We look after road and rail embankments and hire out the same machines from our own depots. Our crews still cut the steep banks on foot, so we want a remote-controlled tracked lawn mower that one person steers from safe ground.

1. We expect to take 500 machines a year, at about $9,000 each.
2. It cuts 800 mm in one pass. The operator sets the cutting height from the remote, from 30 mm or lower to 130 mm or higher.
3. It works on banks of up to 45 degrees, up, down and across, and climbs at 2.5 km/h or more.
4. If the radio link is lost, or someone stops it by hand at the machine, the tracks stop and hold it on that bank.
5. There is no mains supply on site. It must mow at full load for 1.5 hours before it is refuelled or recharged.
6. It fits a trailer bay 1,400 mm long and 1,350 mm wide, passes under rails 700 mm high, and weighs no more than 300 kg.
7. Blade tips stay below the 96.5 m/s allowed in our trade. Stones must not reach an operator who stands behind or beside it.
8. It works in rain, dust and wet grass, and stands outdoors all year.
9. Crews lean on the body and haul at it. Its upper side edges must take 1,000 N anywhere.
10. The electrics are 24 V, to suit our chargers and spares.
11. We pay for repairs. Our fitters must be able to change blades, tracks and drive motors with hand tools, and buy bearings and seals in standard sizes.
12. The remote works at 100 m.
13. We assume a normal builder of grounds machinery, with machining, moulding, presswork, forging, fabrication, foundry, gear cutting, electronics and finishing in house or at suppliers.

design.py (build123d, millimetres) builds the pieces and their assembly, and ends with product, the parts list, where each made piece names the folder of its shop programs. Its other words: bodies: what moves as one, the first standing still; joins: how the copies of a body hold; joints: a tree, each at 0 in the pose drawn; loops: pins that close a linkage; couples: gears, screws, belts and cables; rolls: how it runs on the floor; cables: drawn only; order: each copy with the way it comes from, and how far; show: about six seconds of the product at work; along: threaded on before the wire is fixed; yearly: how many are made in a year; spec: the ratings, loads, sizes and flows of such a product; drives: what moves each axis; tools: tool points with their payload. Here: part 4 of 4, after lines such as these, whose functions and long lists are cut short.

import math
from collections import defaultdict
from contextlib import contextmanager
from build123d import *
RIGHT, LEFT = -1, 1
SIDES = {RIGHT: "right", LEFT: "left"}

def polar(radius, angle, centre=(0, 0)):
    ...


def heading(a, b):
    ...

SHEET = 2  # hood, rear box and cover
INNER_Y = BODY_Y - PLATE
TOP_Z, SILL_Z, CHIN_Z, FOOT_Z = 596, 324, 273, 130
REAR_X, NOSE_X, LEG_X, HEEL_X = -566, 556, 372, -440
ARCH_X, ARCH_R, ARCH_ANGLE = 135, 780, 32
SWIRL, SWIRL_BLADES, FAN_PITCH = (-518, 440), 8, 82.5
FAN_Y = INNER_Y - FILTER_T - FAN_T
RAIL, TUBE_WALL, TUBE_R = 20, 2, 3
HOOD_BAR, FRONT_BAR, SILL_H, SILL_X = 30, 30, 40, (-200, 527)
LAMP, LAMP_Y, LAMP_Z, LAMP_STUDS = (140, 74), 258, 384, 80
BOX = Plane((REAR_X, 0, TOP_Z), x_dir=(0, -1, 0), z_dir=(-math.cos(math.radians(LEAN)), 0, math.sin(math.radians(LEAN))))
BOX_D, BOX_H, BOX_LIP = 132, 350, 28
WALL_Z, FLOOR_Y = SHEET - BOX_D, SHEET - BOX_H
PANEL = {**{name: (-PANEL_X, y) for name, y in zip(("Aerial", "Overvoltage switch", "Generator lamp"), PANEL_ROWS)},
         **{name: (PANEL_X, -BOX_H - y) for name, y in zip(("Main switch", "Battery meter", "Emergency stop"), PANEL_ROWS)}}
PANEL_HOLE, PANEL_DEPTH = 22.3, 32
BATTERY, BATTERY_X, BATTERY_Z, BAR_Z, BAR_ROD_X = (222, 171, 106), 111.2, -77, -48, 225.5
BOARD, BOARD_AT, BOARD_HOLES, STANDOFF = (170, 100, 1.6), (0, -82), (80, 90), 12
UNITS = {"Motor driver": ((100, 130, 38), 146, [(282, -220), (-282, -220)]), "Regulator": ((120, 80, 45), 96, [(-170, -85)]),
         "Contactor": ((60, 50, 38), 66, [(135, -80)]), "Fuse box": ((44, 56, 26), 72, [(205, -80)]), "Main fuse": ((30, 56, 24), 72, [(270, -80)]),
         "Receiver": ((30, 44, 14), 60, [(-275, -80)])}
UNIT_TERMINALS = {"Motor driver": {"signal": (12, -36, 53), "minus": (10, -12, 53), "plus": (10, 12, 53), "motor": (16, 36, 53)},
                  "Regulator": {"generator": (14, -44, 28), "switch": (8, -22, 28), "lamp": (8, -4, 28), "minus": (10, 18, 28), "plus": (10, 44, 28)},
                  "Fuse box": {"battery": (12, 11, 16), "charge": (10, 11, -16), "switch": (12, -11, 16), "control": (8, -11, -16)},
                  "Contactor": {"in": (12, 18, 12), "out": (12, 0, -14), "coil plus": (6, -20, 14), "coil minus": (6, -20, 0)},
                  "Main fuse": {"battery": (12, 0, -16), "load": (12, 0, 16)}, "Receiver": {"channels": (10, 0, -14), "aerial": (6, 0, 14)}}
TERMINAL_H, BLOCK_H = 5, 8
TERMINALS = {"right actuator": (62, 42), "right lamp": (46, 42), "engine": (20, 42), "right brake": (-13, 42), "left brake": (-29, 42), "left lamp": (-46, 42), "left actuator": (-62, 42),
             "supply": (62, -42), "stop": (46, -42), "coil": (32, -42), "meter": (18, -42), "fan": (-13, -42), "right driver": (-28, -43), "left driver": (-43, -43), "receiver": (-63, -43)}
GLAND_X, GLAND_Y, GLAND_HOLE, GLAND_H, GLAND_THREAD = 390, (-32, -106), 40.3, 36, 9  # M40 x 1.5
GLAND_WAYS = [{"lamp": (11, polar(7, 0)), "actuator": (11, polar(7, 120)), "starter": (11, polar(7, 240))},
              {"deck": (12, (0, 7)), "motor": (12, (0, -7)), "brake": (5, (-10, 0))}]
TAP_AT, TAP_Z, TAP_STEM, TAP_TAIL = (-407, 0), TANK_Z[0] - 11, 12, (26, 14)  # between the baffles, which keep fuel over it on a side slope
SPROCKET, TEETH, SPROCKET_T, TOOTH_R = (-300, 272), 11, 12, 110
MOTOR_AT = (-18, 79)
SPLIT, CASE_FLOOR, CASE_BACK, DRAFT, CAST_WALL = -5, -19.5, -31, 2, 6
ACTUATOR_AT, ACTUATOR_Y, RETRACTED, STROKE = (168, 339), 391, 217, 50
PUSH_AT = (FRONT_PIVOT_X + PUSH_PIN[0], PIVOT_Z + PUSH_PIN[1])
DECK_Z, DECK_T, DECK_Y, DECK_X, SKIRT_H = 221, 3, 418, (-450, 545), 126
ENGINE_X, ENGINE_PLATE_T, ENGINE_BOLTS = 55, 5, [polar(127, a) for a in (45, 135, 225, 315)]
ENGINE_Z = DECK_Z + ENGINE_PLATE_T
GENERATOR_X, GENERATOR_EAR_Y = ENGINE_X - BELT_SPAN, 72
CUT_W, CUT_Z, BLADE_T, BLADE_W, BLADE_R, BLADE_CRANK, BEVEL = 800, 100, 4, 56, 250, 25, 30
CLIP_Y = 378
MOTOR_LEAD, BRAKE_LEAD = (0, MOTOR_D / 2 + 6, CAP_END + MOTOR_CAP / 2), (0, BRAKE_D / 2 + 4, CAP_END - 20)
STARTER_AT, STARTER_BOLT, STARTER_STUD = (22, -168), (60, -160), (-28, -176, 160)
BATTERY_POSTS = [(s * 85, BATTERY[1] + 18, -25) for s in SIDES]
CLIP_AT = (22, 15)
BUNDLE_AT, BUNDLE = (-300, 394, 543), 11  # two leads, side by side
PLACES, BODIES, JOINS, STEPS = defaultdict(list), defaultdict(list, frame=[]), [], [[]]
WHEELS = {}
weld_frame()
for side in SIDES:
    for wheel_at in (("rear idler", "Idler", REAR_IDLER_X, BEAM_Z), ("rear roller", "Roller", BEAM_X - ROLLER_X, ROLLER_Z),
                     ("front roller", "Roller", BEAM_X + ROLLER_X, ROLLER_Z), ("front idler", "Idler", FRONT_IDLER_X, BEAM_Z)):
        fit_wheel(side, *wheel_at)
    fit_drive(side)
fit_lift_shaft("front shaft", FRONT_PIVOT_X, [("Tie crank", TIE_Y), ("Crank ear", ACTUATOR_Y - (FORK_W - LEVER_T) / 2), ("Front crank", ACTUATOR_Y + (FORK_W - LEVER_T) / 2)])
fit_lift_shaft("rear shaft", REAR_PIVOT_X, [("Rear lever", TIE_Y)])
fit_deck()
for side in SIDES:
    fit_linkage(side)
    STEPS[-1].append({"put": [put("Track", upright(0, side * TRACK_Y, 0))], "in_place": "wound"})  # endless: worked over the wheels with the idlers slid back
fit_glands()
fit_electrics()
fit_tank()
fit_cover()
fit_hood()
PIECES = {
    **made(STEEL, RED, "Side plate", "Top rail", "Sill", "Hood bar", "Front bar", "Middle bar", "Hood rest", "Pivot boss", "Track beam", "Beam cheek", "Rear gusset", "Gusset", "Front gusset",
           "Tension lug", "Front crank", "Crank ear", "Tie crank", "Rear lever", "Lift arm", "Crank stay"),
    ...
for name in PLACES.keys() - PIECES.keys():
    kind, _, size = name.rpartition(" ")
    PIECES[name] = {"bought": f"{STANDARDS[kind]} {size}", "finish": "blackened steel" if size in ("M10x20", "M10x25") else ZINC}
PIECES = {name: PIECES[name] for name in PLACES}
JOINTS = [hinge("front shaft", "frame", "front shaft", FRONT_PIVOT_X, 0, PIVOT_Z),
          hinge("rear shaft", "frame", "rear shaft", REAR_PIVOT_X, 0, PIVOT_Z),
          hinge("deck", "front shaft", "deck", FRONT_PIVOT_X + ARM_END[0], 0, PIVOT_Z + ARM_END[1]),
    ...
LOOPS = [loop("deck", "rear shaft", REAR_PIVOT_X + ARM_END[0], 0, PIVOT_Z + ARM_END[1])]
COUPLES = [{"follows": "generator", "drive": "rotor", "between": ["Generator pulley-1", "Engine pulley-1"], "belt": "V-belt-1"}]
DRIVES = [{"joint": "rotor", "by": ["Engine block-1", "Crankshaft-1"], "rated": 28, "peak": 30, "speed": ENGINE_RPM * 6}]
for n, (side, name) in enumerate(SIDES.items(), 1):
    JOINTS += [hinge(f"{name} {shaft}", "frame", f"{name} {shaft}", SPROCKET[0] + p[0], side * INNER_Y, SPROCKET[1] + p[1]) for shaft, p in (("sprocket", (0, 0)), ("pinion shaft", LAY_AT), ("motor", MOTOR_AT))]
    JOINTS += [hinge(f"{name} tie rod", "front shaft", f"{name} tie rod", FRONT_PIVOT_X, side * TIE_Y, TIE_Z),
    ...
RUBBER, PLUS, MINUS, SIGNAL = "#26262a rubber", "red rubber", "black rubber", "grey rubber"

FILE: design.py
def cable(d, finish, corners, *moving):
    """From corner to corner on the frame, each rounded as widely as its legs allow, and on through points of a body that moves."""
    points = [Vector(c) for c in corners]
    legs = [b - a for a, b in zip(points, points[1:])]
    bent = [False, *(a.get_angle(b) > 0.1 for a, b in zip(legs, legs[1:])), False]
    room = [leg.length / max(sum(bent[k:k + 2]), 1) for k, leg in enumerate(legs)]
    path = [(points[0], legs[0])]
    for k, corner in enumerate(points[1:-1]):
        reach = min(room[k:k + 2]) * bent[k + 1]
        path += [(corner - legs[k].normalized() * reach, legs[k]), (corner + legs[k + 1].normalized() * reach, legs[k + 1])]
    path.append((points[-1], legs[-1]))
    path = [("frame", p, way) for (p, way), after in zip(path, [*path[1:], None]) if not after or (after[0] - p).length > 0.5]
    return {"d": d, "finish": finish, "through": [[body, [round(v, 2) for v in p], [round(v, 4) for v in Vector(way).normalized()]] for body, p, way in (*path, *moving)]}


def across_box(a, b, level):
    """From one terminal to another, by way of a level between the bulkhead and the cover."""
    return [BOX.from_local_coords(p) for p in (a, (*a[:2], level), (*b[:2], level), b)]


def on_unit(name, terminal, n=0):
    (_, _, height), _, places = UNITS[name]
    _, x, y = UNIT_TERMINALS[name][terminal]
    return places[n][0] + x, places[n][1] + y, WALL_Z + height


def on_driver(side, terminal):
    return on_unit("Motor driver", terminal, side == LEFT)


def on_board(name, x=0):
    return BOARD_AT[0] + TERMINALS[name][0] + x, BOARD_AT[1] + TERMINALS[name][1], STANDOFF - BOX_D + BOARD[2] + BLOCK_H

def on_panel(name, x=0, y=0):
    return PANEL[name][0] + x, PANEL[name][1] + y, -SHEET - PANEL_DEPTH


def on_post(side, post=1):
    x, y, z = BATTERY_POSTS[1]
    return -side * (BATTERY_X + post * x), FLOOR_Y + y - 6, BATTERY_Z + z + 8


def out_of_box(terminal, side, way, level=-55):
    """From a terminal straight out through a gland, by the hole of that name."""
    row = way in GLAND_WAYS[1]
    x, y, _ = Vector(GLAND_X, GLAND_Y[row]) + Vector(GLAND_WAYS[row][way][1])
    inner, mouth, clear = ((-side * x, y, z - BOX_D) for z in (GLAND_THREAD, -GLAND_H, -GLAND_H - 42))
    return [*across_box(terminal, inner, level), BOX.from_local_coords(mouth), BOX.from_local_coords(clear)]


def in_clip(side, angle):
    y, z = polar(7, angle, (CLIP_Y + CLIP_AT[0], TOP_Z - RAIL - CLIP_AT[1]))
    return [(ARCH_X - HOOD_BAR / 2 + x, side * y, z) for x in (-45, 45)]


def in_bundle(side, place):
    """Through the cable tie, which holds the lamp's and the actuator's lead together on the left."""
    x, y, z = BUNDLE_AT
    return [(x + along_it, y + place * BUNDLE / 2, z) for along_it in (-20, 20)] if side == LEFT else []


INSIDE = [(9, PLUS, on_post(RIGHT), on_unit("Main fuse", "battery"), -55), (9, PLUS, on_unit("Main fuse", "load"), on_panel("Main switch", -5, 0), -66),
          (9, PLUS, on_panel("Main switch", 5, 0), on_unit("Contactor", "in"), -63),
          *((9, PLUS, on_unit("Contactor", "out"), on_driver(side, "plus"), -32) for side in SIDES),
          *((9, MINUS, on_driver(side, "minus"), on_post(LEFT), -58) for side in SIDES),
          (9, PLUS, on_unit("Main fuse", "load"), on_unit("Fuse box", "battery"), -76), (9, PLUS, on_unit("Contactor", "in"), on_unit("Fuse box", "switch"), -64),
          (7, PLUS, on_unit("Regulator", "plus"), on_unit("Fuse box", "charge"), -44), (7, MINUS, on_unit("Regulator", "minus"), on_post(LEFT), -62),
          (4, PLUS, on_unit("Fuse box", "control"), on_board("supply", -2.5), -72), (4, MINUS, on_board("supply", 2.5), on_post(LEFT), -70),
          (5, SIGNAL, on_board("stop"), on_panel("Emergency stop"), -68), (3, PLUS, on_board("coil", -2.5), on_unit("Contactor", "coil plus"), -70),
          (3, MINUS, on_unit("Contactor", "coil minus"), on_board("coil", 2.5), -76), (4, SIGNAL, on_board("meter"), on_panel("Battery meter"), -75),
          *((5, SIGNAL, on_board(f"{name} driver"), on_driver(side, "signal"), -68) for side, name in SIDES.items()),
          (5, SIGNAL, on_board("receiver"), on_unit("Receiver", "channels"), -78), (3, MINUS, on_unit("Receiver", "aerial"), on_panel("Aerial"), -75),
          (4, SIGNAL, on_unit("Regulator", "lamp"), on_panel("Generator lamp"), -66), (4, SIGNAL, on_unit("Regulator", "switch"), on_panel("Overvoltage switch"), -66)]
CABLES = [cable(d, finish, across_box(a, b, level)) for d, finish, a, b, level in INSIDE]
FAN_LEAD = BOX.to_local_coords(Vector(SWIRL[0], FAN_Y, SWIRL[1])) + Vector(0, -45, 0)
CABLES += [cable(9, MINUS, [BOX.from_local_coords(Vector(on_post(side, -1)) + Vector(side * 8, 0, -8)) for side in SIDES]),
           cable(3, SIGNAL, [*across_box(on_board("fan"), tuple(FAN_LEAD + Vector(40, 0, 0)), FAN_LEAD.Z)[:3], BOX.from_local_coords(FAN_LEAD)])]
for side, name in SIDES.items():
    lead, brake = ((SPROCKET[0] + MOTOR_AT[0], side * (INNER_Y + CASE_BACK + z), SPROCKET[1] + MOTOR_AT[1] + y) for _, y, z in (MOTOR_LEAD, BRAKE_LEAD))
    gland = Pos(ACTUATOR_AT[0], side * ACTUATOR_Y, ACTUATOR_AT[1]) * Rot(0, -heading(ACTUATOR_AT, PUSH_AT), 0) * Pos(25, 0, 62)
    sag = 530 if side == RIGHT else 555
    CABLES += [cable(12, RUBBER, [*out_of_box(on_driver(side, "motor"), side, "motor", -46), (lead[0], lead[1], lead[2] + 62), lead]),
               cable(5, RUBBER, [*out_of_box(on_board(f"{name} brake"), side, "brake", -80), (brake[0], brake[1], brake[2] + 70), brake]),
               cable(11, RUBBER, [*out_of_box(on_board(f"{name} lamp"), side, "lamp", -48), *in_bundle(side, 1), (-200, side * 407, sag - 8), (0, side * 407, sag + 4), *in_clip(side, 0), (330, side * 330, 550),
                                  (470, side * LAMP_Y, 495), (490, side * LAMP_Y, LAMP_Z), (NOSE_X - 8, side * LAMP_Y, LAMP_Z)]),
               cable(11, RUBBER, [*out_of_box(on_board(f"{name} actuator"), side, "actuator", -60), *in_bundle(side, -1), (-160, side * 394, sag + 2), *in_clip(side, 120), (305, side * ACTUATOR_Y, 550), (290, side * ACTUATOR_Y, 480)],
                     (f"{name} actuator", gland.position, (-0.7, 0, -0.7)))]
HOSE_Y, HOSE_Z = 165, TAP_Z - TAP_TAIL[1]
# What goes to the deck comes back to it in a loop, which is long enough for the whole lift
STARTER_LOOP = [(-292, 385, 518), (-189, 380, 452), (-70, 365, 385), (100, 365, 385), (100, 310, 385)]
CABLES += [cable(12, RUBBER, [*out_of_box(on_board("engine"), RIGHT, "deck", -68), (-240, -400, 460), (-60, -400, 456), *in_clip(RIGHT, 240), (230, -340, 545), (170, -295, 460)],
                 ("deck", (ENGINE_X + 40, -153, ENGINE_Z + 200), (-0.25, 1, 0))),
           cable(11, RUBBER, [*out_of_box(on_unit("Contactor", "in"), RIGHT, "starter", -52), *((x, -y, z) for x, y, z in STARTER_LOOP)], ("deck", Vector(STARTER_STUD) + Vector(ENGINE_X, -12, ENGINE_Z), (-0.3, 1, 0))),
           cable(11, RUBBER, [*out_of_box(on_post(LEFT), LEFT, "starter", -50), *STARTER_LOOP], ("deck", (ENGINE_X, 113, ENGINE_Z + 165), (0, -1, 0.2))),
           cable(12, RUBBER, [*out_of_box(on_unit("Regulator", "generator"), LEFT, "deck", -46), (-400, 380, 340), (-445, 300, 310), (-445, 80, 310)], ("deck", (GENERATOR_X - 58, 0, DECK_Z + 80), (1, 0, 0))),
           cable(10, "#1a1a1a rubber", [(TAP_AT[0], TAP_TAIL[0], HOSE_Z), (TAP_AT[0], HOSE_Y + 50, HOSE_Z), (-250, HOSE_Y + 50, HOSE_Z), (-100, HOSE_Y + 50, HOSE_Z - 10)],  # fuel hose
                 ("deck", (ENGINE_X - 20, HOSE_Y, ENGINE_Z + 140), (1, 0, 0.1)), ("deck", (ENGINE_X + 195, 98, ENGINE_Z + 102), (1, -0.2, 0)))]

product = {
    "name": "Remote-controlled tracked lawn mower",
    "yearly": 500,
    "pieces": PIECES,
    "bodies": dict(BODIES),
    "joins": JOINS,
    "joints": JOINTS,
    "loops": LOOPS,
    "couples": COUPLES,
    "drives": DRIVES,
    "tools": [{"on": "Blade carrier-1", "at": [ENGINE_X, 0, CUT_Z], "payload_kg": 0}],
    "rolls": {"along": [1, 0, 0], "wheels": [[name, copy] for name, (copy, *_) in WHEELS.items() if "idler" in name], "driven_by": "right rear idler"},
    "cables": CABLES,
    "order": STEPS[0],
    "show": [{"move": {"right lift": 19}, "seconds": 1}, {"light": True, "seconds": 0.5},
             {"move": {"right lift": -25, "rotor": -720}, "seconds": 1.5},
             {"move": {"right sprocket": 360, "left sprocket": 360, "rotor": -3600}, "seconds": 3, "steady": True},
             {"move": {"right lift": 0}, "seconds": 1}],
    "spec": {"grams": 280000, "size": [1230, 1222, 620], "volts": 24,
             "loads": [{"joint": drive["joint"], "newton_metres": drive["peak"]} for drive in DRIVES if "sprocket" in drive["joint"]]
             + [{"joint": drive["joint"], "newtons": drive["peak"]} for drive in DRIVES if "lift" in drive["joint"]]},
}
